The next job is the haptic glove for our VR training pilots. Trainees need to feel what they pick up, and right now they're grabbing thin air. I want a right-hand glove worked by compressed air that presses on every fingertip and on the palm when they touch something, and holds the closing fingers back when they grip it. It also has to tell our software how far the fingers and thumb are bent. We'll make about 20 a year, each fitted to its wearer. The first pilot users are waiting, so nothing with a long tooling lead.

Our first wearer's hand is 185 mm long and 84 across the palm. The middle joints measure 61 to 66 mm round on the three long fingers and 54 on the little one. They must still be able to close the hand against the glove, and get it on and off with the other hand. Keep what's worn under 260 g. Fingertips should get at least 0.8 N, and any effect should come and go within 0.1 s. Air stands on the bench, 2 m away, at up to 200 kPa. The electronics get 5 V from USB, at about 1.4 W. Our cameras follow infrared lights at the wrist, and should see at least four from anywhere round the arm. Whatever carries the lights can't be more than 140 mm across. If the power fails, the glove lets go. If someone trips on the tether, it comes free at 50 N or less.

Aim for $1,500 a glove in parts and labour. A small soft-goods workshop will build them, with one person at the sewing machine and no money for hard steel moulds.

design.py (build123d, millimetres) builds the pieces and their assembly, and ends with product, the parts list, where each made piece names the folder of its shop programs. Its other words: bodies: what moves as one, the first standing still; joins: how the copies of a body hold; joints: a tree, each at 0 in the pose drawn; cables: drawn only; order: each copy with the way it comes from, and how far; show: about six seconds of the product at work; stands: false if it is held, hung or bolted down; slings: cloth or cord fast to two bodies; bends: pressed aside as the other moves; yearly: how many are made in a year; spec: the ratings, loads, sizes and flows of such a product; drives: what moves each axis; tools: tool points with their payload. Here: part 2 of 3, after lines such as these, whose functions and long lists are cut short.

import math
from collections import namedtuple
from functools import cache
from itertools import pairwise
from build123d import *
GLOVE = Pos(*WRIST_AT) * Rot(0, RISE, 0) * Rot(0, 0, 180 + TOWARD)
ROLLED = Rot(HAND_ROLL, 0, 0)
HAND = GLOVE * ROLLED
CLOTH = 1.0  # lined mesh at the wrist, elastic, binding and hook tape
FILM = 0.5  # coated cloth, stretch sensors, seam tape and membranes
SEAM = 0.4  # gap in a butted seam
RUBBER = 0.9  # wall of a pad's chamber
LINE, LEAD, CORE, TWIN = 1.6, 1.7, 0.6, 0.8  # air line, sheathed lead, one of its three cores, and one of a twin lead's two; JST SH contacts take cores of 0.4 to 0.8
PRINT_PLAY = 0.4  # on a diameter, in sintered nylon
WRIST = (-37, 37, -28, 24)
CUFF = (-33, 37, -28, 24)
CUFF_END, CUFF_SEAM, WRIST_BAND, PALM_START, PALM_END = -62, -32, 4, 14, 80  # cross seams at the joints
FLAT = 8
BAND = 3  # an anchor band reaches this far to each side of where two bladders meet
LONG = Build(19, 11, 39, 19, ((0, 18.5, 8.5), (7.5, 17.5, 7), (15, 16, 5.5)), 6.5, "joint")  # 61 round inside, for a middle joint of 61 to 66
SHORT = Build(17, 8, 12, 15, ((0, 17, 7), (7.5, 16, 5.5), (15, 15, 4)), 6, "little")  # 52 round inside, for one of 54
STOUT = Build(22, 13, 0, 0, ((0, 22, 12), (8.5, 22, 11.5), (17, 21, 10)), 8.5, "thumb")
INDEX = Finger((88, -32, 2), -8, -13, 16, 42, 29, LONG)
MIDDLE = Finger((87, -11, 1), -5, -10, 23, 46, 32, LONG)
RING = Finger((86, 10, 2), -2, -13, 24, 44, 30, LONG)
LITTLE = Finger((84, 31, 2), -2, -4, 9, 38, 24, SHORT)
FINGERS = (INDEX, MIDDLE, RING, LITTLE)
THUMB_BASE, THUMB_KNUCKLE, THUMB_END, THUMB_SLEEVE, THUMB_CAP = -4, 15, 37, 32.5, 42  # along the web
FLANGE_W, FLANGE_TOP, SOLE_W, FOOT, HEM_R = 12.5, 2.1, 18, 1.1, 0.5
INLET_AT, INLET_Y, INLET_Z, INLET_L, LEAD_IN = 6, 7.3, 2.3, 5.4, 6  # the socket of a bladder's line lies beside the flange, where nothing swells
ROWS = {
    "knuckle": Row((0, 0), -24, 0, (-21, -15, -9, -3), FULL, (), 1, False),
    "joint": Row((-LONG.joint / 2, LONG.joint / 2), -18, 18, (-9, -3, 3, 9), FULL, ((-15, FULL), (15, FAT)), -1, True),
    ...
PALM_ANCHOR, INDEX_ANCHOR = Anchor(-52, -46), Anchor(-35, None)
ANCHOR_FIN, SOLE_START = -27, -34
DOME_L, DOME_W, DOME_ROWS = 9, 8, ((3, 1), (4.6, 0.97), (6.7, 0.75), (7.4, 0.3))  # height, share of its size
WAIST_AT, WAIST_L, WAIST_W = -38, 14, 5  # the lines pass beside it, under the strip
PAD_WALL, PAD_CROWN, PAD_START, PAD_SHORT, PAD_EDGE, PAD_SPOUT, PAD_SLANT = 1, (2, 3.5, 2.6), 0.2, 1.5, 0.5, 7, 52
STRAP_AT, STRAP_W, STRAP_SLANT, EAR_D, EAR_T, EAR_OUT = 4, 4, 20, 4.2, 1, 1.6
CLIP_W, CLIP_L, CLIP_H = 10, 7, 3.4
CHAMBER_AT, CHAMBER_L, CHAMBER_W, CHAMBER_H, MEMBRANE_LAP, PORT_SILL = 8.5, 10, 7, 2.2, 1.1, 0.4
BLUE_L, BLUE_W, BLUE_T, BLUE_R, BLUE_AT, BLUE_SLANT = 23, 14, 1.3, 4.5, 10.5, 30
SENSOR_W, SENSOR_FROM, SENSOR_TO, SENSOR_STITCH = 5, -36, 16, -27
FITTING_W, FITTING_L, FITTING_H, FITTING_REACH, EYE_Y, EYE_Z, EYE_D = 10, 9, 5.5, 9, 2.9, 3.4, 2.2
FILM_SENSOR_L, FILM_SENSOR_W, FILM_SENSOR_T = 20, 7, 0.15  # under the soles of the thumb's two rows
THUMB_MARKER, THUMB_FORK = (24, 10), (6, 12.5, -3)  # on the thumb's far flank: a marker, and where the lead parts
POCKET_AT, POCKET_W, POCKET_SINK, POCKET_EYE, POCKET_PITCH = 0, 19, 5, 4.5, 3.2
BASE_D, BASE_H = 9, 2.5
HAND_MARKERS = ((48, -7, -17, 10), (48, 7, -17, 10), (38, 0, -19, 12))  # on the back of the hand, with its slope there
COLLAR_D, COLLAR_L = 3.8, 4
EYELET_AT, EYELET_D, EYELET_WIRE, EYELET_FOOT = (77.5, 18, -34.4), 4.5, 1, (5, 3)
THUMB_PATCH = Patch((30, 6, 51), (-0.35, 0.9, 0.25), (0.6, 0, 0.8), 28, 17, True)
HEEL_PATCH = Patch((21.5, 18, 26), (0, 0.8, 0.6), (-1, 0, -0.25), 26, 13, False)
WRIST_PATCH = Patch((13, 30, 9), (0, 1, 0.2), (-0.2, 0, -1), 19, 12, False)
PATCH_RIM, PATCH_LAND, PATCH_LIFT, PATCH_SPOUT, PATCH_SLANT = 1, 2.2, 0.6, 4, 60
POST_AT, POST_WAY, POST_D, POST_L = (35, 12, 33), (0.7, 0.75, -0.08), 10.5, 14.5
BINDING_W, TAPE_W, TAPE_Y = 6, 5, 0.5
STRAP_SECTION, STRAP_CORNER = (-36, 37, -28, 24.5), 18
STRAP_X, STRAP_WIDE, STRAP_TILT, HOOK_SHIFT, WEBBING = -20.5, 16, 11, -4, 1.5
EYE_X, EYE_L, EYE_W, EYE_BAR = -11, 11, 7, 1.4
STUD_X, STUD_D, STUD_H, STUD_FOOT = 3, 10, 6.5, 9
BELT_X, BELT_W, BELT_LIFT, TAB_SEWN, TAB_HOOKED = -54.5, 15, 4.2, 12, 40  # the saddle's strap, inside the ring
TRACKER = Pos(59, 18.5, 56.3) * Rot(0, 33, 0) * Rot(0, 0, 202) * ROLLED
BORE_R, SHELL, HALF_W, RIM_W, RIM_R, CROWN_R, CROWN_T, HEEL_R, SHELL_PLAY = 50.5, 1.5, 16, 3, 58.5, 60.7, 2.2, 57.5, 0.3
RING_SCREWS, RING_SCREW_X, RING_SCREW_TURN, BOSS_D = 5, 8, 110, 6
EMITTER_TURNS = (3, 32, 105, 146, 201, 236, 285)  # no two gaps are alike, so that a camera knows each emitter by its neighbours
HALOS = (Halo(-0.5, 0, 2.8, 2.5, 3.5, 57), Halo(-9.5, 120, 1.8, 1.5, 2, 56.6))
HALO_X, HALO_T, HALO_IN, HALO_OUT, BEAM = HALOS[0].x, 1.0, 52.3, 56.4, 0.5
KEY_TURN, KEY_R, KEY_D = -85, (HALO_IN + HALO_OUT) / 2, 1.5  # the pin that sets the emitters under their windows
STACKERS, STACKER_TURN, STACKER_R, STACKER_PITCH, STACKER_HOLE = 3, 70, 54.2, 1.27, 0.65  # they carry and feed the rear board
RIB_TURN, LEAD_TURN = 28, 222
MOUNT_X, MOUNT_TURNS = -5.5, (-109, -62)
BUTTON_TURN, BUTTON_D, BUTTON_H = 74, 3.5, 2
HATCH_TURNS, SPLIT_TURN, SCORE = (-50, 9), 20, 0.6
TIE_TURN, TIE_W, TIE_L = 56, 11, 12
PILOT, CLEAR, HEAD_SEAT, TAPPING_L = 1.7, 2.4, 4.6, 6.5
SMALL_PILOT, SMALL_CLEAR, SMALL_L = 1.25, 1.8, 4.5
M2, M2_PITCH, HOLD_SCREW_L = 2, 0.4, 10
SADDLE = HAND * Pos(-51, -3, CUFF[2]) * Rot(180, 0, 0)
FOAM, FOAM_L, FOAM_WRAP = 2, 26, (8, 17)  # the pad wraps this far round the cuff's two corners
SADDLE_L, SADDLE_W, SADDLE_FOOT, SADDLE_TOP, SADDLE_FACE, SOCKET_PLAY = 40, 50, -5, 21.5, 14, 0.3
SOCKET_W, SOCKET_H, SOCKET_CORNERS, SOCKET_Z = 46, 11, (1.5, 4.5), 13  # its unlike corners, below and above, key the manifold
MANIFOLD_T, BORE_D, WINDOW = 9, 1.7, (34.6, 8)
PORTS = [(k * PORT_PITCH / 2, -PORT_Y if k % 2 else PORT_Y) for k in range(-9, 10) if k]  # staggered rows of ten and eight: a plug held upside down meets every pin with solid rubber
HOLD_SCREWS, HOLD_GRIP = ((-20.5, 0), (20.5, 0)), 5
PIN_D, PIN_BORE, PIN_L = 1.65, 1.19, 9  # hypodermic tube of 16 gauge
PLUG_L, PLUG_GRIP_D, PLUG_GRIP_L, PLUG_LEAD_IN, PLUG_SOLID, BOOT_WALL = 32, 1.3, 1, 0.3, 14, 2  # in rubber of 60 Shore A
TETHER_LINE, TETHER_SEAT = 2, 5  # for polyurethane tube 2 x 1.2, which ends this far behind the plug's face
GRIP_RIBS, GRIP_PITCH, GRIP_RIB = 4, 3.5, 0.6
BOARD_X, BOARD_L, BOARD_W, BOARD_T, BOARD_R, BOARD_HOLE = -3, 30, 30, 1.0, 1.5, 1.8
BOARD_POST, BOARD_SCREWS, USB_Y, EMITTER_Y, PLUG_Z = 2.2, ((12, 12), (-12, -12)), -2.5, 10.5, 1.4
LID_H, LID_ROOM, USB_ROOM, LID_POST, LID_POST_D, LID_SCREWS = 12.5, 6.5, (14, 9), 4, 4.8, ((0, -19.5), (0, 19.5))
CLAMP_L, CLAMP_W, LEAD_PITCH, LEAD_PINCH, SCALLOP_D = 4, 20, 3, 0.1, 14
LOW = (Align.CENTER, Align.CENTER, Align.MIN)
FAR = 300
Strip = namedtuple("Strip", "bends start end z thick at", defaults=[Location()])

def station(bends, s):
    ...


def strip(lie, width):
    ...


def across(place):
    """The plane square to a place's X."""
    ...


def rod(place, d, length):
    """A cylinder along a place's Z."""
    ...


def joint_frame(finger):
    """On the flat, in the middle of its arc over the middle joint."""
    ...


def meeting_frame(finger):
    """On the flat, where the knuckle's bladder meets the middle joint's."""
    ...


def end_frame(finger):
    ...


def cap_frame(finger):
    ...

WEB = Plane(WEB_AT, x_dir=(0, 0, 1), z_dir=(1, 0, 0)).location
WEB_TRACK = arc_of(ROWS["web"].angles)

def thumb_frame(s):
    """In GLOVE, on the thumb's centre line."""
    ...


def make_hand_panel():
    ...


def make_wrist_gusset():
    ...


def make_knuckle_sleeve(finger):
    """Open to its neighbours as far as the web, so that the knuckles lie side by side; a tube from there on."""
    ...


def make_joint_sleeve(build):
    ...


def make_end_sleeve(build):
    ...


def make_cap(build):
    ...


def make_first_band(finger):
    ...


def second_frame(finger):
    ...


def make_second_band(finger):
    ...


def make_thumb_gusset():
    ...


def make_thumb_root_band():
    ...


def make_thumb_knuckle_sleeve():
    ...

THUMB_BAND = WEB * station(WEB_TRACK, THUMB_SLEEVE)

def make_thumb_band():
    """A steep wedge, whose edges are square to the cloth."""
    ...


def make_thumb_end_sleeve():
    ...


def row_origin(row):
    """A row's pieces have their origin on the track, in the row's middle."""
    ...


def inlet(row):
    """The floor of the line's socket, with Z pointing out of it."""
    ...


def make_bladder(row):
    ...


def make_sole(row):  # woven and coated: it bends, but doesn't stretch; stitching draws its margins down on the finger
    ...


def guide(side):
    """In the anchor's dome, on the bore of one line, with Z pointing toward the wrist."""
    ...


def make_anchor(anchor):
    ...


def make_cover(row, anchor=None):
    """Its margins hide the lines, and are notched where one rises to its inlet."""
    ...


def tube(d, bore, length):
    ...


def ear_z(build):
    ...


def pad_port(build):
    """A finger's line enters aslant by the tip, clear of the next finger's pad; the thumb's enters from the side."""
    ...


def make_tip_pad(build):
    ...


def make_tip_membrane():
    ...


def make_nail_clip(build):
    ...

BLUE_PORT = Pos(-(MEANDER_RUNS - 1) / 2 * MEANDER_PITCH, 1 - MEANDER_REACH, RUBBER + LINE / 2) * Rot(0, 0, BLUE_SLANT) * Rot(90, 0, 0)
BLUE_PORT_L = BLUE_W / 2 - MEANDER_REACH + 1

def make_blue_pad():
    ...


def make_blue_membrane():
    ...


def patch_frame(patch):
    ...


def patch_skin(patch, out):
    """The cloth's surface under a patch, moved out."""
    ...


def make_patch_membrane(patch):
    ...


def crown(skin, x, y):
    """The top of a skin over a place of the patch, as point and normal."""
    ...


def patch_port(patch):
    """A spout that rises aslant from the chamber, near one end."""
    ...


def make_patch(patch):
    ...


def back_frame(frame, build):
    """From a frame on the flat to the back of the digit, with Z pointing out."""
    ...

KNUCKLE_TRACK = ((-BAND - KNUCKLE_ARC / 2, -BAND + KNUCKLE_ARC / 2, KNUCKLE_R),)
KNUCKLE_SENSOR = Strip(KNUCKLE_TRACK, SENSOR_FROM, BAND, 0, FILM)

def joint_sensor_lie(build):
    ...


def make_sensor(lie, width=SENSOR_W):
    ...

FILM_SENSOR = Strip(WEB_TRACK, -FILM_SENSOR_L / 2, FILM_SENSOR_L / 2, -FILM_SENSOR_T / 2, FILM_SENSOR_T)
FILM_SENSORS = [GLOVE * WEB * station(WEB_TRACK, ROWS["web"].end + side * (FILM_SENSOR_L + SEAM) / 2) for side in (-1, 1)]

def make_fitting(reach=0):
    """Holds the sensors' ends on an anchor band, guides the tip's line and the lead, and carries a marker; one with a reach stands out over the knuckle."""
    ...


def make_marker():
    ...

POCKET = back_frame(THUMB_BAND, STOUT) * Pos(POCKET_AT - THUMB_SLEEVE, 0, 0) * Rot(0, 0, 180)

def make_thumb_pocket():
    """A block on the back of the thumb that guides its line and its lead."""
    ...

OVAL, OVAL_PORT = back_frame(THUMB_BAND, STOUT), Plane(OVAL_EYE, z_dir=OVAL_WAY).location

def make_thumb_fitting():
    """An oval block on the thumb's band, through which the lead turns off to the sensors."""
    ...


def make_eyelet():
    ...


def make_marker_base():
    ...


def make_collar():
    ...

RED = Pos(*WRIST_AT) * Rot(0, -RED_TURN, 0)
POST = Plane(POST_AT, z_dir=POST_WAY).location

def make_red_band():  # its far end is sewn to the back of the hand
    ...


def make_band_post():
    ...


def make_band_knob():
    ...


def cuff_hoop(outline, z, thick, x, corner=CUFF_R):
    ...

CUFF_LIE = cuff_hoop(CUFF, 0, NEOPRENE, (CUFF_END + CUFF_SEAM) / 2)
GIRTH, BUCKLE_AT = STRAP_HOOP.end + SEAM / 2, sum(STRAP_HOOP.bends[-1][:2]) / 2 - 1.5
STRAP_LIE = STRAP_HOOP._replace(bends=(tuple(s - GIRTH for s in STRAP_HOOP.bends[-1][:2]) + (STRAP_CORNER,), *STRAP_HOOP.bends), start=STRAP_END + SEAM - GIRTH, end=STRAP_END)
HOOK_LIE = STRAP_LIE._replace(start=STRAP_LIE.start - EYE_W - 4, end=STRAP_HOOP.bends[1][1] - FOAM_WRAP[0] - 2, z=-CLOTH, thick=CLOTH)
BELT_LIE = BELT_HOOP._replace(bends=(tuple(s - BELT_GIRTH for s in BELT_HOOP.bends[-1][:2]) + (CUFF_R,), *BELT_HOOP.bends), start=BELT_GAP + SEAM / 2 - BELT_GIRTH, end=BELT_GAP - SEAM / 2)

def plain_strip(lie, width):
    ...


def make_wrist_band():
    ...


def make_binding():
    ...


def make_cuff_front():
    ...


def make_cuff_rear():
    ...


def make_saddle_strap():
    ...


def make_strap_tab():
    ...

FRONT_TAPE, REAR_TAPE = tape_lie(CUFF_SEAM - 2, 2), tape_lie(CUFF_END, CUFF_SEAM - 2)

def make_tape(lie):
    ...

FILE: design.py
def strap_frame(shift=0):
    """The strap lies aslant, nearer the hand on the thumb's side."""
    return ROLLED.inverse() * Pos(STRAP_X + shift, 0, 0) * Rot(0, STRAP_TILT, 0)


def slant_strap(lie, shift):
    with BuildPart() as strap:
        add(strip(lie, 80))
        split(bisect_by=across(strap_frame(shift) * Pos(-STRAP_WIDE / 2, 0, 0)), keep=Keep.TOP)
        split(bisect_by=across(strap_frame(shift) * Pos(STRAP_WIDE / 2, 0, 0)), keep=Keep.BOTTOM)
    return strap.part


def make_hook_tape():
    return slant_strap(HOOK_LIE, HOOK_SHIFT)


def make_wrist_strap():
    return slant_strap(STRAP_LIE, 0)


# On the crown of the strap, with Z pointing out and X toward the fingers.
BUCKLE = STRAP_LIE.at * station(STRAP_LIE.bends, BUCKLE_AT) * Pos(0, -STRAP_X, STRAP_LIE.z) * Rot(180, 0, -90)


def make_buckle():
    """A stud bonded on the wrist band, whose tongue lies on the strap's fixed end and is sewn to it through its eye."""
    with BuildPart() as buckle:
        with BuildSketch():
            with Locations((STUD_X, 0)):
                Circle(STUD_D / 2 + 1)
            with Locations((EYE_X, 0)):
                SlotOverall(EYE_L, EYE_W)
                SlotOverall(EYE_L - 2 * EYE_BAR, EYE_W - 2 * EYE_BAR, mode=Mode.SUBTRACT)
            with Locations((EYE_X + EYE_L / 2 - EYE_BAR, 0)):
                Rectangle(STUD_X - EYE_X - EYE_L / 2, EYE_W - 2, align=(Align.MIN, Align.CENTER))
        extrude(amount=EYE_BAR)
        with Locations((STUD_X, 0, 0)):
            Cylinder(STUD_D / 2, STUD_H, align=LOW)
        fillet(buckle.faces().sort_by(Axis.Z)[-1].edges(), 1.5)
        with Locations((STUD_X, 0, STUD_H)):
            Hole(STUD_D / 4, 1)
        with Locations((WRIST_BAND / 2, 0, -STUD_FOOT)):
            Box(WRIST_BAND, EYE_W, STUD_FOOT, align=LOW)
        add(BUCKLE.inverse() * strip(cuff_hoop(WRIST, 0, 10, 0), 4 * WRIST_BAND), mode=Mode.SUBTRACT)
    return buckle.part


# ---------------------------------------------------------------- Tracking ring


def radial(turn, x, r):
    """A place on the ring whose Z points outward; turn counts from Y toward Z."""
    return Rot(turn - 90, 0, 0) * Pos(x, 0, r)


def spaced(first, count):
    return [first + 360 * k / count for k in range(count)]


def windows(halo, r):
    return [radial(turn + halo.turn, halo.x - HALO_T - BEAM, r) for turn in EMITTER_TURNS]


SLEEVE_R, SPIGOT_R = BORE_R + SHELL, RIM_R - SHELL - SHELL_PLAY
SEAT_R = SPIGOT_R + SHELL


def make_tracker_inner():
    front = HALF_W - RIM_W
    with BuildPart() as shell:
        with BuildSketch() as profile:
            Polygon((-HALF_W, BORE_R), (HALF_W, BORE_R), (HALF_W, RIM_R - 1), (front, RIM_R), (front, SPIGOT_R), (front - SHELL, SPIGOT_R),
                    (front - SHELL, SPIGOT_R - SHELL), (HALF_W - SHELL, SPIGOT_R - SHELL), (HALF_W - SHELL, SLEEVE_R), (-HALF_W, SLEEVE_R), align=None)
            fillet(profile.vertices().group_by(Axis.X)[-1], 1.8)
        revolve(axis=Axis.X)
        for turn in spaced(RING_SCREW_TURN, RING_SCREWS):  # a boss for each screw, with a rib that the emitter board rests on
            with BuildSketch(Plane(radial(turn, RING_SCREW_X, BORE_R + 1))):
                Circle(BOSS_D / 2)
                Rectangle(RING_SCREW_X - HALO_X, SHELL, align=(Align.MAX, Align.CENTER))
            extrude(amount=SPIGOT_R - BORE_R - 1)
            add(rod(radial(turn, RING_SCREW_X, SEAT_R - TAPPING_L - 0.5), PILOT, 10), mode=Mode.SUBTRACT)
        with Locations(radial(KEY_TURN, HALO_X + SHELL_PLAY, BORE_R + 1)):
            Box(3, 2 * KEY_D, KEY_R + KEY_D - BORE_R - 1, align=(Align.MIN, Align.CENTER, Align.MIN))
        add(rod(radial(KEY_TURN, HALO_X + SHELL_PLAY, KEY_R) * Rot(0, -90, 0), KEY_D, HALO_T + 2 * SHELL_PLAY))
        for turn in MOUNT_TURNS:
            add(rod(radial(turn, MOUNT_X, BORE_R - 1), CLEAR, 10), mode=Mode.SUBTRACT)
        add(rod(radial(LEAD_TURN, MOUNT_X, BORE_R - 1), EYE_D, 4), mode=Mode.SUBTRACT)  # the emitters' lead is bonded in it
        with BuildSketch(Plane.YZ.offset(HALF_W - SCORE)):
            for r, mode in ((RIM_R - 2.4, Mode.ADD), (RIM_R - 2.4 - SCORE, Mode.SUBTRACT)):
                Circle(r, mode=mode)
            Polygon((0, 0), *[(FAR * math.cos(math.radians(a)), FAR * math.sin(math.radians(a))) for a in HATCH_TURNS], align=None, mode=Mode.INTERSECT)
        extrude(amount=1, mode=Mode.SUBTRACT)
    return shell.part


def make_tracker_outer():
    front, rear = HALF_W - RIM_W, -HALF_W
    with BuildPart() as shell:
        with BuildSketch():
            with BuildLine():
                ThreePointArc((front, RIM_R), (0, CROWN_R), (rear + 3, HEEL_R))
                RadiusArc((rear + 3, HEEL_R), (rear, HEEL_R - 4), -4.5)
                Polyline((rear, HEEL_R - 4), (rear, SLEEVE_R + SHELL_PLAY), (rear + SHELL, SLEEVE_R + SHELL_PLAY), (rear + SHELL, HEEL_R - 3), (rear + 3.5, HEEL_R - SHELL))
                ThreePointArc((rear + 3.5, HEEL_R - SHELL), (0, CROWN_R - CROWN_T), (front, RIM_R - SHELL))
                Line((front, RIM_R - SHELL), (front, RIM_R))
            make_face()
        revolve(axis=Axis.X)
        for turn in spaced(RING_SCREW_TURN, RING_SCREWS):
            add(rod(radial(turn, RING_SCREW_X, SPIGOT_R), BOSS_D + 0.5, CROWN_R - SPIGOT_R - 1.1))
            add(rod(radial(turn, RING_SCREW_X, SEAT_R), HEAD_SEAT, 5), mode=Mode.SUBTRACT)
            add(rod(radial(turn, RING_SCREW_X, SPIGOT_R - 1), CLEAR, 5), mode=Mode.SUBTRACT)
        for turn in spaced(RIB_TURN, RING_SCREWS):  # ribs that hold the emitter boards, between the stackers, so that the boards bend to their tolerance
            with Locations(radial(turn, HALOS[1].x - HALO_T, KEY_R - 1)):
                Box(HALOS[1].x - HALO_T - rear - 1, SHELL, HEEL_R - KEY_R - 1.3, align=(Align.MAX, Align.CENTER, Align.MIN))
                Box(3, SHELL, HEEL_R - KEY_R + 0.3, align=(Align.MAX, Align.CENTER, Align.MIN))
        for halo in HALOS:
            add([rod(place, halo.window, 10) for place in windows(halo, HALO_OUT - 1)], mode=Mode.SUBTRACT)
        add([rod(radial(turn, MOUNT_X, SLEEVE_R + 2), HEAD_SEAT, 10) for turn in MOUNT_TURNS], mode=Mode.SUBTRACT)  # the ring comes off its saddle unopened
        add(rod(radial(BUTTON_TURN, rear + 1, HEEL_R - 3.4) * Rot(0, -90, 0), BUTTON_D, BUTTON_H + 1))
        with BuildSketch(Plane(Rot(SPLIT_TURN, 0, 0)).offset(-SCORE / 2)):
            with BuildLine():
                ThreePointArc((front, RIM_R - SCORE), (0, CROWN_R - SCORE), (rear + 3, HEEL_R - SCORE))
                Polyline((rear + 3, HEEL_R - SCORE), (rear + 3, CROWN_R + 1), (front, CROWN_R + 1), (front, RIM_R - SCORE))
            make_face()
        extrude(amount=SCORE, mode=Mode.SUBTRACT)
    return shell.part


def make_emitter_board():
    with BuildPart() as board:
        add(tube(2 * HALO_OUT, 2 * HALO_IN, HALO_T))
        with Locations(Rot(0, 0, -KEY_TURN) * Pos(0, KEY_R, HALO_T)):
            Hole(BOARD_HOLE / 2)
        with Locations(*[Rot(0, 0, -turn) * Pos(0, STACKER_R + side * STACKER_PITCH / 2, HALO_T) for turn in spaced(STACKER_TURN, STACKERS) for side in (-1, 1)]):
            Hole(STACKER_HOLE / 2)
    return board.part


STACKER_H = HALO_X - HALOS[1].x - HALO_T


def make_stacker():
    with BuildPart() as stacker:
        Box(2 * STACKER_PITCH, 2.1, STACKER_H, align=LOW)
        with Locations((-STACKER_PITCH / 2, 0, STACKER_H / 2), (STACKER_PITCH / 2, 0, STACKER_H / 2)):
            Cylinder(0.25, STACKER_H + 2 * HALO_T + 1)
    return stacker.part


def make_light_pipe(halo):
    with BuildPart() as pipe:
        Cylinder(halo.pipe / 2, halo.pipe_l, align=LOW)
    return pipe.part


TIE = radial(TIE_TURN, -HALF_W + TIE_L, BORE_R - 0.3) * Rot(0, 180, 0)
TIE_LIE = Strip(((TIE_L + 1, TIE_L + 3.5, -5),), 0, 2 * TIE_L + 1, 0, WEBBING)


def make_tie():
    return plain_strip(TIE_LIE, TIE_W)


# ---------------------------------------------------------------- Saddle and air connector

# The connector's Z runs from the manifold's front face toward the tether.
SOCKET = Pos(SADDLE_L / 2 - SADDLE_FACE, 0, SOCKET_Z) * Plane((0, 0, 0), x_dir=(0, -1, 0), z_dir=(-1, 0, 0)).location
BOARD = Pos(BOARD_X, 0, SADDLE_TOP + BOARD_POST)
LID_SEAT = SADDLE_TOP + LID_POST + SHELL
CLAMP_H = BOARD_POST + BOARD_T + PLUG_Z
CLAMP = Pos((SADDLE_L - CLAMP_L) / 2, 0, SADDLE_TOP)
LEAD_WAYS = [CLAMP * Pos(0, (k - 2) * LEAD_PITCH, CLAMP_H) * Rot(0, -90, 0) for k in range(5)]
FOAM_LIE = cuff_hoop(CUFF, -FOAM, FOAM, CUFF_END + FOAM_L / 2)._replace(start=CUFF_LIE.bends[1][1] - FOAM_WRAP[0], end=CUFF_LIE.bends[2][0] + FOAM_WRAP[1])


def make_foam_pad():
    return plain_strip(FOAM_LIE, FOAM_L)


def socket_outline(out=0.0):
    with BuildSketch() as outline:
        Rectangle(SOCKET_W + 2 * out, SOCKET_H + 2 * out)
        for side, radius in zip((0, -1), SOCKET_CORNERS):
            fillet(outline.vertices().group_by(Axis.Y)[side], max(radius + out, 1))
    return outline.sketch


def lead_grooves():
    """Saddle and lid pinch the five sensor leads between them, so that no pull reaches their plug."""
    return [rod(place * Pos(0, 0, -CLAMP_L), LEAD - LEAD_PINCH, 2 * CLAMP_L) for place in LEAD_WAYS]


def make_saddle():
    on_cuff = SADDLE.inverse() * HAND
    with BuildPart() as saddle:
        with Locations((0, 0, SADDLE_FOOT)):
            Box(SADDLE_L, SADDLE_W, SADDLE_TOP - SADDLE_FOOT, align=LOW)
        fillet(saddle.edges().filter_by(Axis.X).group_by(Axis.Z)[-1], 2)
        add(on_cuff * strip(cuff_hoop(CUFF, -FOAM, 15, 0), FAR), mode=Mode.SUBTRACT)
        add(on_cuff * strip(cuff_hoop(STRAP_SECTION, -CLOTH - WEBBING - 0.5, 15, CUFF_END + FOAM_L + SADDLE_L / 2), SADDLE_L), mode=Mode.SUBTRACT)  # the wrist strap runs under its nose
        add(on_cuff * strip(BELT_LIE._replace(z=-WEBBING - PRINT_PLAY, thick=WEBBING + PRINT_PLAY), BELT_W + 2 * PRINT_PLAY), mode=Mode.SUBTRACT)  # its own strap bears on this slot's floor
        extrude(SOCKET * socket_outline(SOCKET_PLAY), amount=SADDLE_L, dir=(-1, 0, 0), mode=Mode.SUBTRACT)
        chamfer(saddle.faces().sort_by(Axis.X)[0].inner_wires()[0].edges(), 0.4)
        with BuildSketch(Plane(SOCKET)):  # the window for the lines
            RectangleRounded(*WINDOW, 2)
            with Locations(*HOLD_SCREWS):
                Circle(CLEAR / 2)
        extrude(amount=-SADDLE_FACE, mode=Mode.SUBTRACT)
        add([rod(SOCKET * Pos(x, y, -SADDLE_FACE), HEAD_SEAT, SADDLE_FACE - HOLD_GRIP) for x, y in HOLD_SCREWS], mode=Mode.SUBTRACT)
        for places, height, pilot in (([(BOARD_X + x, y) for x, y in BOARD_SCREWS], BOARD_POST, SMALL_PILOT), (LID_SCREWS, LID_POST, PILOT)):
            with Locations(*[(x, y, SADDLE_TOP) for x, y in places]):
                Cylinder(LID_POST_D / 2, height, align=LOW)
            with Locations(*[(x, y, SADDLE_TOP + height) for x, y in places]):
                Hole(pilot / 2, height + 1.8)
        with Locations(CLAMP):
            Box(CLAMP_L, CLAMP_W - 2 * PRINT_PLAY, CLAMP_H, align=LOW)
        add(lead_grooves(), mode=Mode.SUBTRACT)
    return saddle.part


def make_saddle_lid():
    ring, wide = SADDLE.inverse() * TRACKER, SADDLE_W - 4
    with BuildPart() as lid:
        with Locations((0, 0, SADDLE_TOP)):
            Box(SADDLE_L, wide, LID_H, align=LOW)
        fillet(lid.edges().filter_by(Axis.Z), 3)
        add(rod(ring * Pos(-FAR / 2, 0, 0) * Rot(0, 90, 0), 2 * BORE_R, FAR), mode=Mode.INTERSECT)
        with Locations((BOARD_X, 0, SADDLE_TOP)):
            Box(BOARD_L + 1, BOARD_W + 1, LID_ROOM, align=LOW, mode=Mode.SUBTRACT)
        with Locations((0, 0, SADDLE_TOP)):  # for the sensors' JST SH plug, and the clamp
            for length, height in ((SADDLE_L / 2 - CLAMP_L - PRINT_PLAY, LID_ROOM), (SADDLE_L, CLAMP_H)):
                Box(length, CLAMP_W, height, align=(Align.MIN, Align.CENTER, Align.MIN), mode=Mode.SUBTRACT)
        add(lead_grooves(), mode=Mode.SUBTRACT)
        with Locations((-SADDLE_L / 2, USB_Y, SADDLE_TOP)):  # for the overmould of a USB Micro-B plug
            Box(SADDLE_L - BOARD_L, *USB_ROOM, align=LOW, mode=Mode.SUBTRACT)
        add(rod(Pos(-SADDLE_L / 2 - 2, EMITTER_Y, SADDLE_TOP), SCALLOP_D, LID_H), mode=Mode.SUBTRACT)  # a finger reaches the emitters' JST SH plug with the lid on
        for x, y in LID_SCREWS:
            add(rod(Pos(x, y, SADDLE_TOP), LID_POST_D + PRINT_PLAY, LID_POST), mode=Mode.SUBTRACT)
            add(rod(Pos(x, y, SADDLE_TOP), CLEAR, LID_H), mode=Mode.SUBTRACT)
            add(rod(Pos(x, y, LID_SEAT), HEAD_SEAT, LID_H), mode=Mode.SUBTRACT)
        for turn in MOUNT_TURNS:
            add(rod(ring * radial(turn, MOUNT_X, SLEEVE_R - TAPPING_L - 0.5), PILOT, TAPPING_L + 1), mode=Mode.SUBTRACT)
    return lid.part


def make_wrist_board():
    with BuildPart() as board:
        with BuildSketch():
            RectangleRounded(BOARD_L, BOARD_W, BOARD_R)
            with Locations(*BOARD_SCREWS):
                Circle(BOARD_HOLE / 2, mode=Mode.SUBTRACT)
        extrude(amount=BOARD_T)
    return board.part


def make_manifold():
    """A chamber's line is bonded into the front half of each bore, and a pin into the rear half."""
    with BuildPart() as manifold:
        extrude(socket_outline(), amount=MANIFOLD_T, dir=(0, 0, 1))
        for places, d in ((PORTS, BORE_D), (HOLD_SCREWS, M2)):
            with Locations(*[(x, y, MANIFOLD_T) for x, y in places]):
                Hole(d / 2)
    return manifold.part


def make_tether_plug():
    """Short lands in its bores seal on the pins and hold it by friction; behind them the bores clear the pins.
    The tether's lines are bonded 9 deep behind the pins, and its braided sleeve, which takes the pull, into the ribbed boot."""
    with BuildPart() as plug:
        extrude(socket_outline(), amount=PLUG_L, dir=(0, 0, 1))
        chamfer(plug.faces().sort_by(Axis.Z)[0].edges(), 0.8)
        for k in range(GRIP_RIBS):
            extrude(Pos(0, 0, PLUG_L - k * GRIP_PITCH) * socket_outline(GRIP_RIB), amount=GRIP_PITCH / 2, dir=(0, 0, -1))
        extrude(Pos(0, 0, PLUG_SOLID) * socket_outline(-BOOT_WALL), amount=PLUG_L, dir=(0, 0, 1), mode=Mode.SUBTRACT)
        for z, d in ((0, PLUG_GRIP_D), (PLUG_GRIP_L, BORE_D), (TETHER_SEAT, TETHER_LINE)):
            with Locations(*[(x, y, z) for x, y in PORTS]):
                Cylinder(d / 2, PLUG_SOLID - z, align=LOW, mode=Mode.SUBTRACT)
        chamfer(plug.faces().sort_by(Axis.Z)[0].inner_wires().edges(), PLUG_LEAD_IN)
    return plug.part


def make_cap_screw(length):  # ISO 4762 M2
    with BuildPart() as screw:
        Cylinder(1.9, 2, align=LOW)
        with BuildSketch(Plane.XY.offset(2)):
            RegularPolygon(0.75, 6, major_radius=False)
        extrude(amount=-1, mode=Mode.SUBTRACT)
        with Locations((0, 0, -length)):
            Cylinder(M2 / 2, length, align=LOW)
    return screw.part


def make_screw(d, length):
    """Pan-head screw for plastics."""
    with BuildPart() as screw:
        Cylinder(0.95 * d, 0.82 * d, align=LOW)
        fillet(screw.faces().sort_by(Axis.Z)[-1].edges(), 0.35 * d)
        with Locations((0, 0, 0.82 * d)):
            Box(1.1 * d, 0.22 * d, 0.8 * d, mode=Mode.SUBTRACT)
            Box(0.22 * d, 1.1 * d, 0.8 * d, mode=Mode.SUBTRACT)
        with Locations((0, 0, -length)):
            Cone(0.1 * d, d / 2, 0.8 * d, align=LOW)
        with Locations((0, 0, 0.8 * d - length)):
            Cylinder(d / 2, length - 0.8 * d, align=LOW)
    return screw.part


# ---------------------------------------------------------------- The glove

LONG_FINGERS = FINGERS[:3]
THUMB_TIP = GLOVE * thumb_frame(THUMB_CAP)
BLACK_TIPS = [(HAND * cap_frame(INDEX), LONG), (HAND * cap_frame(MIDDLE), LONG), (THUMB_TIP, STOUT)]
BLUE_TIPS = [HAND * cap_frame(finger) * Pos(BLUE_AT, 0, FLAT) for finger in (RING, LITTLE)]
ROW_PLACES = {
    "knuckle": [HAND * meeting_frame(finger) for finger in FINGERS],
    "joint": [HAND * joint_frame(finger) for finger in LONG_FINGERS],
    "little": [HAND * joint_frame(LITTLE)],
    "web": [GLOVE * WEB],
    "thumb": [GLOVE * WEB],
}
ROW_FRAMES = {name: [place * row_origin(ROWS[name]) for place in places] for name, places in ROW_PLACES.items()}
FIRST_FITTINGS = [HAND * back_frame(meeting_frame(finger), finger.build) * Pos(BAND, 0, 0) for finger in FINGERS]
NAIL_SLOPE = math.degrees(math.atan2(LONG.cap[0][2] - LONG.cap[1][2], LONG.cap[1][0]))
SECOND_FITTINGS = [HAND * back_frame(second_frame(finger), finger.build) for finger in FINGERS]
SECOND_FITTINGS.append(HAND * cap_frame(RING) * Pos(0, 0, -LONG.cap[0][2]) * Rot(180, 0, 0) * Rot(0, NAIL_SLOPE, 0) * Pos(FITTING_L / 2, 0, 0))
MARKER_BASES = [HAND * Pos(x, y, z) * Rot(0, 180 - slope, 0) for x, y, z, slope in HAND_MARKERS]
MARKER_BASES.append(GLOVE * THUMB_BAND * Pos(THUMB_MARKER[0] - THUMB_SLEEVE, STOUT.width / 2, -THUMB_MARKER[1]) * Rot(-90, 0, 0))
MARKERS = [place * Pos(-FITTING_REACH, 0, FITTING_H) for place in FIRST_FITTINGS] + [place * Pos(0, 0, FITTING_H) for place in SECOND_FITTINGS[:4]]
MARKERS += [place * Pos(0, 0, BASE_H) for place in MARKER_BASES]
THUMB_BACK = GLOVE * OVAL
CLIP_SCREWS = [place * Pos(STRAP_AT, 0, ear_z(build)) * Rot(turn, 0, 0) * Pos(0, 0, CLIP_W / 2 + EAR_T) for place, build in BLACK_TIPS for turn in (90, -90)]
MANIFOLD = SADDLE * SOCKET
PLUG = MANIFOLD * Pos(0, 0, MANIFOLD_T)
HALO_PLACES = [TRACKER * Rot(halo.turn, 0, 0) * Pos(halo.x, 0, 0) * Rot(0, -90, 0) for halo in HALOS]
PIPES = [[TRACKER * place for place in windows(halo, halo.pipe_r)] for halo in HALOS]
EYELET = GLOVE * Pos(*EYELET_AT) * Rot(0, 173, 0)

# Orange collars: on the line of the thumb's web, on that of its tip, and where its lead enters the oval block.
COLLARS = [GLOVE * Plane(point, z_dir=heading).location for point, heading in (((79, 5, 26.5), (-0.8, 0.3, -0.5)), ((92, -14.5, 107), (-1, 0.2, 0.1)))] + [THUMB_BACK * OVAL_PORT]


def row_copies(name, make):
    return copies(ROW_FRAMES[name], make(ROWS[name]))


def copies(places, piece):
    return [place * piece for place in places]


if __name__ == "__main__":
    assembly = Compound(children=[
        HAND * make_cuff_rear(),  # Rear cuff-1
        HAND * make_cuff_front(),  # Front cuff-1
        HAND * Pos(0, TAPE_Y, CUFF[3]) * make_tape(REAR_TAPE),  # Rear seam tape-1
        HAND * Pos(0, TAPE_Y, CUFF[3]) * make_tape(FRONT_TAPE),  # Front seam tape-1
        HAND * make_hook_tape(),  # Hook tape-1
        HAND * make_wrist_strap(),  # Wrist strap-1
        HAND * make_wrist_band(),  # Wrist band-1
        HAND * make_binding(),  # Binding-1
        HAND * BUCKLE * make_buckle(),  # Buckle-1
        GLOVE * make_wrist_gusset(),  # Wrist gusset-1
        GLOVE * make_hand_panel(),  # Hand panel-1
        RED * make_red_band(),  # Red band-1
        GLOVE * POST * make_band_post(),  # Band post-1
        GLOVE * POST * Pos(0, 0, POST_L) * make_band_knob(),  # Band knob-1
        HAND * make_knuckle_sleeve(INDEX),  # Index knuckle sleeve-1
        HAND * make_knuckle_sleeve(MIDDLE),  # Middle knuckle sleeve-1
        HAND * make_knuckle_sleeve(RING),  # Ring knuckle sleeve-1
        HAND * make_knuckle_sleeve(LITTLE),  # Little knuckle sleeve-1
        HAND * meeting_frame(INDEX) * make_first_band(INDEX),  # Index first band-1
        HAND * meeting_frame(MIDDLE) * make_first_band(MIDDLE),  # Middle first band-1
        HAND * meeting_frame(RING) * make_first_band(RING),  # Ring first band-1
        HAND * meeting_frame(LITTLE) * make_first_band(LITTLE),  # Little first band-1
        *copies(ROW_PLACES["joint"], make_joint_sleeve(LONG)),  # Joint sleeve
        HAND * joint_frame(LITTLE) * make_joint_sleeve(SHORT),  # Little joint sleeve-1
        HAND * second_frame(INDEX) * make_second_band(INDEX),  # Index second band-1
        HAND * second_frame(MIDDLE) * make_second_band(MIDDLE),  # Middle second band-1
        HAND * second_frame(RING) * make_second_band(RING),  # Ring second band-1
        HAND * second_frame(LITTLE) * make_second_band(LITTLE),  # Little second band-1
        *copies([HAND * end_frame(finger) for finger in LONG_FINGERS], make_end_sleeve(LONG)),  # End sleeve
        HAND * end_frame(LITTLE) * make_end_sleeve(SHORT),  # Little end sleeve-1
        *copies([HAND * cap_frame(finger) for finger in LONG_FINGERS], make_cap(LONG)),  # Finger tip
        HAND * cap_frame(LITTLE) * make_cap(SHORT),  # Little finger tip-1
        GLOVE * make_thumb_gusset(),  # Thumb gusset-1
        GLOVE * make_thumb_root_band(),  # Thumb root band-1
        GLOVE * make_thumb_knuckle_sleeve(),  # Thumb knuckle sleeve-1
        GLOVE * THUMB_BAND * make_thumb_band(),  # Thumb band-1
        GLOVE * thumb_frame(THUMB_SLEEVE) * make_thumb_end_sleeve(),  # Thumb end sleeve-1
        THUMB_TIP * make_cap(STOUT),  # Thumb tip-1
        *row_copies("knuckle", make_sole),  # Knuckle sole
        *row_copies("knuckle", make_bladder),  # Knuckle bladder
        ROW_FRAMES["knuckle"][0] * make_anchor(INDEX_ANCHOR),  # Index anchor-1
        *copies(ROW_FRAMES["knuckle"][1:], make_anchor(PALM_ANCHOR)),  # Palm anchor
        ROW_FRAMES["knuckle"][0] * make_cover(ROWS["knuckle"], INDEX_ANCHOR),  # Index strip-1
        *copies(ROW_FRAMES["knuckle"][1:], make_cover(ROWS["knuckle"], PALM_ANCHOR)),  # Knuckle strip
        *row_copies("joint", make_sole),  # Joint sole
        *row_copies("joint", make_bladder),  # Joint bladder
        *row_copies("joint", make_cover),  # Joint strip
        *row_copies("little", make_sole),  # Little sole
        *row_copies("little", make_bladder),  # Little bladder
        *row_copies("little", make_cover),  # Little strip
        *row_copies("web", make_sole),  # Web sole
        *row_copies("web", make_bladder),  # Web bladder
        *row_copies("web", make_cover),  # Web strip
        *row_copies("thumb", make_sole),  # Thumb sole
        *row_copies("thumb", make_bladder),  # Thumb bladder
        *row_copies("thumb", make_cover),  # Thumb strip
        *copies([place * Pos(CHAMBER_AT, 0, FLAT) for place, _ in BLACK_TIPS], make_tip_membrane()),  # Tip membrane
        *copies([place for place, _ in BLACK_TIPS[:2]], make_tip_pad(LONG)),  # Tip pad
        THUMB_TIP * make_tip_pad(STOUT),  # Thumb pad-1
        *copies([place for place, _ in BLACK_TIPS[:2]], make_nail_clip(LONG)),  # Nail clip
        THUMB_TIP * make_nail_clip(STOUT),  # Thumb clip-1
        *copies(CLIP_SCREWS, make_screw(1.6, SMALL_L)),  # Clip screw
        *copies(BLUE_TIPS, make_blue_membrane()),  # Blue membrane
        *copies([place * Pos(0, 0, FILM) for place in BLUE_TIPS], make_blue_pad()),  # Blue pad
        GLOVE * patch_frame(THUMB_PATCH) * make_patch_membrane(THUMB_PATCH),  # Thumb patch membrane-1
        GLOVE * patch_frame(THUMB_PATCH) * make_patch(THUMB_PATCH),  # Thumb patch-1
        GLOVE * patch_frame(HEEL_PATCH) * make_patch_membrane(HEEL_PATCH),  # Heel patch membrane-1
        GLOVE * patch_frame(HEEL_PATCH) * make_patch(HEEL_PATCH),  # Heel patch-1
        GLOVE * patch_frame(WRIST_PATCH) * make_patch_membrane(WRIST_PATCH),  # Wrist patch membrane-1
        GLOVE * patch_frame(WRIST_PATCH) * make_patch(WRIST_PATCH),  # Wrist patch-1
        *copies([place * Pos(-BAND, 0, 0) for place in FIRST_FITTINGS], make_sensor(KNUCKLE_SENSOR)),  # Knuckle sensor
        *copies(ROW_PLACES["joint"], make_sensor(joint_sensor_lie(LONG))),  # Joint sensor
        HAND * joint_frame(LITTLE) * make_sensor(joint_sensor_lie(SHORT)),  # Little joint sensor-1
        *copies(FILM_SENSORS, make_sensor(FILM_SENSOR, FILM_SENSOR_W)),  # Thumb sensor
        THUMB_BACK * make_thumb_fitting(),  # Thumb fitting-1

        *copies(FIRST_FITTINGS, make_fitting(FITTING_REACH)),  # Knuckle fitting
        *copies(SECOND_FITTINGS, make_fitting()),  # Joint fitting
        *copies(MARKERS, make_marker()),  # Marker
        *copies(MARKER_BASES, make_marker_base()),  # Marker base
        GLOVE * POCKET * make_thumb_pocket(),  # Thumb pocket-1
        *copies(COLLARS, make_collar()),  # Collar
        EYELET * make_eyelet(),  # Eyelet-1
        TRACKER * make_tracker_inner(),  # Tracker inner shell-1
        TRACKER * make_tracker_outer(),  # Tracker outer shell-1
        *copies(HALO_PLACES, make_emitter_board()),  # Emitter board
        *copies([TRACKER * radial(turn, HALO_X - HALO_T, STACKER_R) * Rot(0, -90, 0) for turn in spaced(STACKER_TURN, STACKERS)], make_stacker()),  # Board stacker
        *copies([TRACKER * radial(turn, RING_SCREW_X, SEAT_R) for turn in spaced(RING_SCREW_TURN, RING_SCREWS)], make_screw(2.2, TAPPING_L)),  # Shell screw
        *copies([TRACKER * radial(turn, MOUNT_X, SLEEVE_R) for turn in MOUNT_TURNS], make_screw(2.2, TAPPING_L)),  # Mount screw
        *copies(PIPES[0], make_light_pipe(HALOS[0])),  # Light pipe
        *copies(PIPES[1], make_light_pipe(HALOS[1])),  # Small light pipe
        TRACKER * TIE * make_tie(),  # Tie-1
        HAND * make_foam_pad(),  # Foam pad-1
        SADDLE * make_saddle(),  # Saddle-1
        HAND * make_saddle_strap(),  # Saddle strap-1
        HAND * make_strap_tab(),  # Strap tab-1
        SADDLE * make_saddle_lid(),  # Saddle lid-1
        *copies([SADDLE * Pos(x, y, LID_SEAT) for x, y in LID_SCREWS], make_screw(2.2, TAPPING_L)),  # Lid screw
        SADDLE * BOARD * make_wrist_board(),  # Wrist board-1
        *copies([SADDLE * BOARD * Pos(x, y, BOARD_T) for x, y in BOARD_SCREWS], make_screw(1.6, SMALL_L)),  # Board screw
        MANIFOLD * make_manifold(),  # Manifold-1
        *copies([PLUG * Pos(x, y, -PIN_L / 2) for x, y in PORTS], tube(PIN_D, PIN_BORE, PIN_L)),  # Port pin
        *copies([MANIFOLD * Pos(x, y, -HOLD_GRIP) * Rot(180, 0, 0) for x, y in HOLD_SCREWS], make_cap_screw(HOLD_SCREW_L)),  # Manifold screw
        PLUG * make_tether_plug(),  # Tether plug-1
    ])


# ---------------------------------------------------------------- Lines and leads

NAMES = ("index", "middle", "ring", "little")


def at(place):
    return list(place.position)


def way(place, axis=(0, 0, 1)):
    return list((place * Pos(*axis)).position - place.position)


def via(body, frame, *points):
    return [(body, (frame * Pos(*p)).position, None) for p in points]


def along(body, place, *reaches, axis=(0, 0, 1)):
    """Points on one straight, which the cable follows."""
    return [(body, place.position + Vector(way(place, axis)) * reach, way(place, axis)) for reach in reaches]


def cable(d, *parts, finish="black rubber"):
    stops = [stop for part in parts for stop in part]
    points = [point for _, point, _ in stops]
    heading = lambda k: sum(((b - a).normalized() for a, b in pairwise(points[max(k - 1, 0):k + 2])), Vector()).normalized()
    return {"d": d, "finish": finish, "through": [[body, list(point), given or list(heading(k))] for k, (body, point, given) in enumerate(stops)]}


def palm(*points):
    return via("palm", GLOVE, *points)


def socket(k):
    """The last reach of a line, through the saddle's window into the manifold."""
    x, y = PORTS[k]
    return along("cuff", MANIFOLD * Pos(x, y, 0), -SADDLE_FACE - 1, MANIFOLD_T - PIN_L / 2 - 0.5)


def bundle(k, *slack):
    """Under the red band's loop the lines gather, and hang in a skein to the saddle."""
    x, y = PORTS[k]
    wide, deep = (x - 8) / 2, 1.5 * y
    return palm(*slack) + via("wrist", GLOVE, (-7, -15 + deep, -45 - wide)) + via("cuff", MANIFOLD, (x + 3, 1.5 * y - 1, -SADDLE_FACE - 10)) + socket(k)


def over_wrist(layer):
    """What runs over the back crosses the wrist in a free bow, each in a layer of its own."""
    return via("palm", HAND, (10 + layer, 4 + layer, -41 - LEAD * layer))


def over_back(layer):
    """An S on the back of the hand, round the markers, gives the 60 that a fist on a bent wrist takes up"""
    return via("palm", HAND, (72, 19, -23 - LEAD * layer), (44, -35, -26 - LEAD * layer)) + over_wrist(layer)


def row_line(body, name, copy=0):
    return along(body, ROW_FRAMES[name][copy] * inlet(ROWS[name]), 0.5, INLET_L + 0.5)


def beside_row(body, k, side, *places):
    """Between the margins of a knuckle's sole and its strip."""
    return via(body, ROW_PLACES["knuckle"][k], *[(s, side * INLET_Y, FILM + LINE / 2) for s in places])


def through_anchor(k, side):
    waist = via("palm", ROW_PLACES["knuckle"][k], (WAIST_AT, side * (WAIST_W + FLANGE_W) / 4, FILM + LINE / 2))
    return beside_row("palm", k, side, WAIST_AT + WAIST_L / 2) + waist + along("palm", ROW_FRAMES["knuckle"][k] * guide(side), -3, DOME_L / 2)


def knuckle_line(k):
    return row_line(f"{NAMES[k]} root", "knuckle", k) + through_anchor(k, 1)


def joint_line(k):
    return row_line(f"{NAMES[k]} first", FINGERS[k].build.fins, k % 3) + beside_row(f"{NAMES[k]} root", k, -1, -LEAD_IN, -20) + through_anchor(k, -1)


def by_web(body, *points):
    """Points along the thumb's web, as (place, to the far side, over the flat)."""
    return [stop for s, y, z in points for stop in via(body, GLOVE * WEB * station(WEB_TRACK, s), (0, y, z))]


def patch_line(patch):
    return along("thumb ball" if patch.on_thumb else "palm", GLOVE * patch_frame(patch) * patch_port(patch), 1, PATCH_SPOUT + 1)


def eye(body, fitting, reach=0, side=1):
    """Through one of a fitting's eyes, toward the wrist; what lies in an eye slides in it."""
    return along(body, fitting * Pos(0, side * EYE_Y, EYE_Z), -FITTING_L / 2 - 1, FITTING_L / 2 + reach + 1, axis=(-1, 0, 0))


def over_joint(k, *points):
    """Slack over a middle joint; heights count from the finger's back."""
    return via(f"{NAMES[k]} first", HAND * back_frame(joint_frame(FINGERS[k]), FINGERS[k].build), *points)


def down_finger(k):
    return eye(f"{NAMES[k]} second", SECOND_FITTINGS[k]) + over_joint(k, (0, EYE_Y, 10)) + eye(f"{NAMES[k]} first", FIRST_FITTINGS[k], FITTING_REACH)


def black_tip(k):
    """Round the finger's tip to its back."""
    (place, build), body = BLACK_TIPS[k], f"{NAMES[k]} tip"
    return along(body, place * pad_port(build), CHAMBER_W / 2 + 0.5, PAD_SPOUT) + along(body, place * Pos(17.5, -10, 4), 0, axis=(0, 0, -1)) + via(body, place, (14.5, -9.5, -4.5), (4, -8.5, -11.5))


def blue_tip(k):
    return along(f"{NAMES[k]} tip", BLUE_TIPS[k - 2] * Pos(0, 0, FILM) * BLUE_PORT, 2, BLUE_PORT_L)


def collar(body, k):
    return along(body, COLLARS[k], 0, COLLAR_L)


def pocket(y):
    return along("thumb first", GLOVE * POCKET * Pos(0, y, POCKET_EYE), -11, 7, axis=(1, 0, 0))


def board_plug(k):
    """Through the saddle's clamp to the sensors' plug, where each of a lead's three cores has a contact of its own."""
    return along("cuff", SADDLE * LEAD_WAYS[k], -CLAMP_L, (SADDLE_L - CLAMP_L - BOARD_L) / 2 - BOARD_X + 1)


def sensor_leads(k):
    """A lead of three cores: the return is crimped to the tabs where a finger's two sensors meet, and the others run on to their far ends, each with its slack"""
    first, fitting, fork = f"{NAMES[k]} first", FIRST_FITTINGS[k], (FITTING_L / 2 + 5, -1.5, 2)
    front = via(f"{NAMES[k]} second", SECOND_FITTINGS[k], (-FITTING_L / 2 - 1, -1, FILM + CORE / 2))
    rear = via("palm", fitting * Pos(-BAND, 0, 0) * station(KNUCKLE_TRACK, SENSOR_STITCH), (4, 13, 5), (0, 0, FILM + CORE / 2))
    return (cable(LEAD, via(first, fitting, fork), eye(first, fitting, FITTING_REACH, -1), over_back(6 - k), board_plug(k)),
            cable(CORE, via(first, fitting, fork, (FITTING_L / 2 + 0.5, 0, FILM + CORE / 2), (SEAM / 2, 0, FILM + CORE / 2))),
            cable(CORE, front, over_joint(k, (8, 12, 3), (-2, -6, 5)), via(first, fitting, fork)),
            cable(CORE, via(first, fitting, fork, (4, -6.5, 2), (-10, -7, 4.5), (-19.5, -8, 9)), rear))


def thumb_tails():
    """Both terminals of each film sensor lie where the thumb's two rows meet; their returns are joined there"""
    meet = ROWS["web"].end
    return [cable(CORE, by_web("thumb root", THUMB_FORK, (meet + side * s, SOLE_W / 2, -CORE), (meet + side * s, FILM_SENSOR_W / 2 - 1, 0))) for side in (-1, 1) for s in (1.5, 3)]


def emitter_core(side):
    """One of the twin lead's two cores, from J3 through the ring's inner shell to its hole in the front board."""
    out = side * TWIN / 2
    return cable(TWIN, along("cuff", SADDLE * BOARD * Pos(-BOARD_L / 2, EMITTER_Y + out, BOARD_T + PLUG_Z), -1, 4, axis=(-1, 0, 0)),
                 via("cuff", SADDLE, (-28 + out, 19, 25), (-20, 29 - out, 22), (-2, 31 - out, 17)),
                 along("cuff", TRACKER * radial(LEAD_TURN, MOUNT_X + out, BORE_R), -2, 2), via("cuff", TRACKER * radial(LEAD_TURN, HALO_X - HALO_T, STACKER_R), (0, 0, -side * STACKER_PITCH / 2)))


def seam(*parts, finish="#9c7578 fabric"):
    """A flatlock seam's bead of thread, which carries neither air nor current"""
    return cable(1.3, *parts, finish=finish)


def patch_rim(patch, body, stitches=12):
    """The pale bead of stitching round a patch."""
    skin, turns = patch_skin(patch, RUBBER / 2), [math.tau * k / stitches for k in range(stitches + 1)]
    places = [((patch.length + PATCH_RIM) / 2 * math.cos(turn), (patch.width + PATCH_RIM) / 2 * math.sin(turn)) for turn in turns]
    return seam(via(body, GLOVE * patch_frame(patch), *[tuple(crown(skin, x, y)[0]) for x, y in places]), finish="#dccbcd fabric")


def finger_seam(k, side):
    """The fourchette's seam, along the side of a finger."""
    finger, name = FINGERS[k], NAMES[k]
    y, (_, half, _) = side * finger.build.width / 2, finger.build.cap[-1]
    reach, dome, tip = finger.build.cap[-1][0], finger.build.dome, HAND * cap_frame(finger)
    return seam(via(f"{name} first", HAND * meeting_frame(finger), (-BAND, y, -7)), via(f"{name} first", HAND * joint_frame(finger), (0, y, -7)),
                via(f"{name} second", HAND * second_frame(finger), (0, y, -7)), via(f"{name} tip", tip, (0, 0.98 * y, 0), (reach, side * half / 2, 1.5), (reach + 0.7 * dome, side * half / 2.8, 1.5), (reach + dome, 0, 1.5)))


def palm_seam(k):
    """Along the edge of a knuckle's strip, between two rows."""
    edge = lambda body, *places: via(body, ROW_PLACES["knuckle"][k], *[(s, SOLE_W / 2, FLANGE_TOP / 2) for s in places])
    return seam(edge(f"{NAMES[k]} root", -BAND, -20), edge("palm", SOLE_START, *[PALM_ANCHOR.start] * bool(k)))


# Air: each of the eighteen chambers has a line of its own to the bench unit, and there a supply valve and an exhaust valve. The fins take up to 200 kPa, the pads up to 60.
#   Channels 4, 5 and 10 to 17: the ten bladders. Channels 0, 1, 2, 6, 9: the tip pads. Channels 3, 7, 8: the palm patches.
#   The exhaust valves are open without current: the bench unit's stop button, its watchdog or a loss of power empty every chamber, and so does drawing the plug.
# Electric: USB gives 5 V and up to 0.5 A to the wrist board's J1, behind a fuse and a surge clamp; its regulator gives 3.3 V and 0.05 A to the controller, the inertial sensor and the dividers.
#   Ten sensors, one for each driven joint, go by five leads to J2's fifteen contacts, and by filters to the controller's inputs.
#   The fourteen emitters draw 0.24 A by a twin lead from J3, switched by Q1; the stackers feed the rear board from the front one.
CABLES = [
    cable(LINE, joint_line(1), palm((48, 17, 18), (41, 22.5, 11), (33.5, 31.5, -1.5), (29, 37.5, -18), (19, 29.5, -32)), bundle(10, (13, 17, -46), (12, 0, -59), (4, -13, -57))),
    cable(LINE, knuckle_line(1), palm((48, 20, 14), (39.5, 26.5, 4), (31.5, 36.5, -15), (22.5, 32.5, -32)), bundle(11, (15, 18, -48), (14, 1, -61), (5, -15, -59))),
    cable(LINE, row_line("index root", "knuckle"), palm((76, -1, 29.5), (69.5, 8, 27), (60, 15, 25), (49, 17, 25), (38, 19, 21), (29, 26, 12), (23, 36.5, -4), (18, 36, -21), (12, 25, -34)),
          bundle(12, (9, 13, -45), (8, -2, -56), (1, -12, -54))),
    cable(LINE, row_line("thumb ball", "web"), palm((82, 3.7, 32)), collar("palm", 0), palm((66, 13.5, 23), (53, 18, 22.5), (41.5, 20, 18.5), (33, 26.5, 9), (26, 36.5, -7), (22, 36.5, -23), (16, 28, -34)),
          bundle(13, (10.5, 15, -47.5), (5.5, -3, -55))),
    cable(LINE, joint_line(2), palm((45, 30.5, 1), (41, 34, -9), (40, 35.5, -21), (38, 36, -36), (33, 34, -52)), bundle(14, (26, 27, -60), (10, 8, -55))),
    cable(LINE, knuckle_line(2), palm((47, 33, -4), (44, 35, -14), (42, 35.5, -25), (39, 33, -41), (31, 31, -54)), bundle(15, (21.5, 24.5, -60.5), (11, 13, -59), (1.5, 1.5, -52.5))),
    cable(LINE, joint_line(3), palm((46, 37.5, -23), (45, 33.5, -34), (40, 29, -45), (32, 27, -56)), bundle(16, (24, 23, -70), (10, 16, -74), (-2, 5, -62))),
    cable(LINE, knuckle_line(3), palm((50, 43, -18), (58, 49, -22), (68, 46, -24), (74, 37, -30), (70, 28, -37), (56, 22, -39), (38, 24, -48)), bundle(17, (25, 21, -57), (10, 4, -51))),
    cable(LINE, row_line("index first", "joint"), via("index root", ROW_PLACES["knuckle"][0], (-8, -10, 1.5), (-15, -13, -7), (-22, -11, -21)), over_back(7), socket(5)),
    cable(LINE, row_line("thumb root", "thumb"), by_web("thumb ball", (-1, 11, 1.5)), via("thumb ball", GLOVE, (62, -23, 46)), palm((41, -30, 36), (27, -41, 18)), via("palm", HAND, (36, -24, -38)), over_wrist(9), socket(4)),
    cable(LINE, patch_line(HEEL_PATCH), palm((45.5, 18.5, 19), (47, 28.5, 11), (55, 35.5, 4), (66, 40, -5), (72, 42, -18), (66, 36, -32), (53, 29, -38), (39, 33, -50)),
          bundle(8, (33.5, 37, -63), (32, 32, -73), (27, 22.5, -72.5), (14, 9, -58))),
    cable(LINE, patch_line(WRIST_PATCH), via("wrist", GLOVE, (13.5, 23.5, 24), (6.5, 15.5, 34.5), (-3.5, 15.5, 35), (-4.5, 21.5, 26), (5, 26.5, 18.5)), palm((17, 34, 6), (20, 39.5, -10), (15, 34, -27), (8, 20.5, -37)),
          bundle(7, (1.5, 6.5, -40.5))),
    cable(LINE, patch_line(THUMB_PATCH), via("wrist", GLOVE, (10, 12, 37.5), (2, 8, 36), (-2, -4.5, 37), (5.5, -24.5, 32), (14, -37.5, 14)), via("palm", HAND, (8, -18, -38)), socket(3)),
    cable(LINE, blue_tip(3), via("little tip", HAND * cap_frame(LITTLE), (4, -16, 1.5), (1, -12, -7.5), (0.5, -3, -12.5)), via("little second", GLOVE, (146.5, 23, -32), (140, 26.5, -34.5), (132.5, 28.5, -34.5)),
          via("little first", GLOVE, (122, 30, -29.5), (107, 31, -25)), palm((90, 30, -27), (80, 27, -33.5), (64, 19, -39), (42, 17.5, -42)), bundle(9, (26, 16, -50), (11.5, 4.5, -49.5))),
    cable(LINE, blue_tip(2), via("ring tip", HAND * cap_frame(RING), (14.5, -11, 0), (16.5, -9.5, -3.5), (16, -6, -7.5)), eye("ring tip", SECOND_FITTINGS[4]),
          via("ring second", GLOVE, (164.5, 5.5, -18), (163, 2.5, -27.5), (154, -9.5, -27)), down_finger(2)[3:], over_back(2), socket(6)),
    cable(LINE, black_tip(1), down_finger(1), over_back(1), socket(2)),
    cable(LINE, black_tip(0), down_finger(0), over_back(0), socket(1)),
    cable(LINE, along("thumb tip", THUMB_TIP * pad_port(STOUT), 4, 9), via("thumb tip", THUMB_TIP, (12, 17, 6), (16, 15.5, -2)), collar("thumb tip", 1),
          via("thumb first", GLOVE, (70, -10.5, 107), (59.5, -7.5, 100), (58, -4, 92.5)), pocket(-POCKET_PITCH), via("thumb root", GLOVE, (32.5, -14.5, 64)), palm((27, -23, 48), (18, -36, 22)), via("palm", HAND, (30, -28, -38)), over_wrist(3.5), socket(0)),
    cable(LEAD, by_web("thumb root", THUMB_FORK), by_web("thumb first", (25, 11.5, -2), (33, 12.5, -7), (35.5, 10.5, -17.5)), along("thumb first", COLLARS[2], -4, COLLAR_L), via("thumb first", GLOVE, (67, 1, 100), (62.5, -2.5, 93.5)),
          pocket(0), via("thumb root", GLOVE, (31, -12, 63)), palm((23, -21, 48), (13, -40.5, 18)), via("palm", HAND, (31, -31, -44)), over_wrist(8), board_plug(4)),
    *thumb_tails(),
    *[lead for k in range(4) for lead in sensor_leads(k)],
    *[emitter_core(side) for side in (-1, 1)],
    cable(2.5, along("cuff", TRACKER * TIE * station(TIE_LIE.bends, TIE_LIE.end - 1) * Pos(0, 0, WEBBING), 0, axis=(0, 1, 0)), via("cuff", GLOVE, (-84, 37, -12), (-90, 38, -31)), finish="black fabric"),  # the tie's pull cord
    seam(palm((75, 3, 37), (70.5, 8.5, 37.5), (62, 11, 41), (50, 12, 42.5), (36.5, 11, 42), (22, 6.5, 39), (16, 0, 38))),
    seam(via("thumb tip", GLOVE, (86.5, 6, 97.5)), via("thumb first", GLOVE, (79, 6.5, 90.5), (71, 7, 81), (62.5, 6.5, 75)), via("thumb root", GLOVE, (50, 6.5, 68), (37, 4, 63), (26, -1, 58))),
    seam(via("thumb root", GLOVE, (72, 3.5, 52.5)), palm((68, 8, 47.5), (63.5, 10.5, 42))),
    seam(palm((79, 27.5, -28), (63, 28, -29.5), (49, 28.5, -30), (36, 27, -30))),
    seam(via("wrist", GLOVE, (15, 20, 18), (8, 18.5, 18), (0.5, 15.5, 19))),
    patch_rim(THUMB_PATCH, "thumb ball"), patch_rim(HEEL_PATCH, "palm"), patch_rim(WRIST_PATCH, "palm"),
    *[palm_seam(k) for k in range(3)],
    *[finger_seam(k, side) for k in range(4) for side in (-1, 1)],
]


# ---------------------------------------------------------------- The product

MESH, PALE, MAGENTA, BLACK_CLOTH = "#b98b8c fabric", "#d2b3b5 fabric", "#d81b75 fabric", "#18181b fabric"
BLACK_RUBBER, BLACK_NYLON, RED_NYLON = "#121215 rubber", "#17171b plastic", "#c8202a plastic"
TITLES = [name.title() for name in NAMES]
ROW_NAMES = [name.title() for name in ROWS]
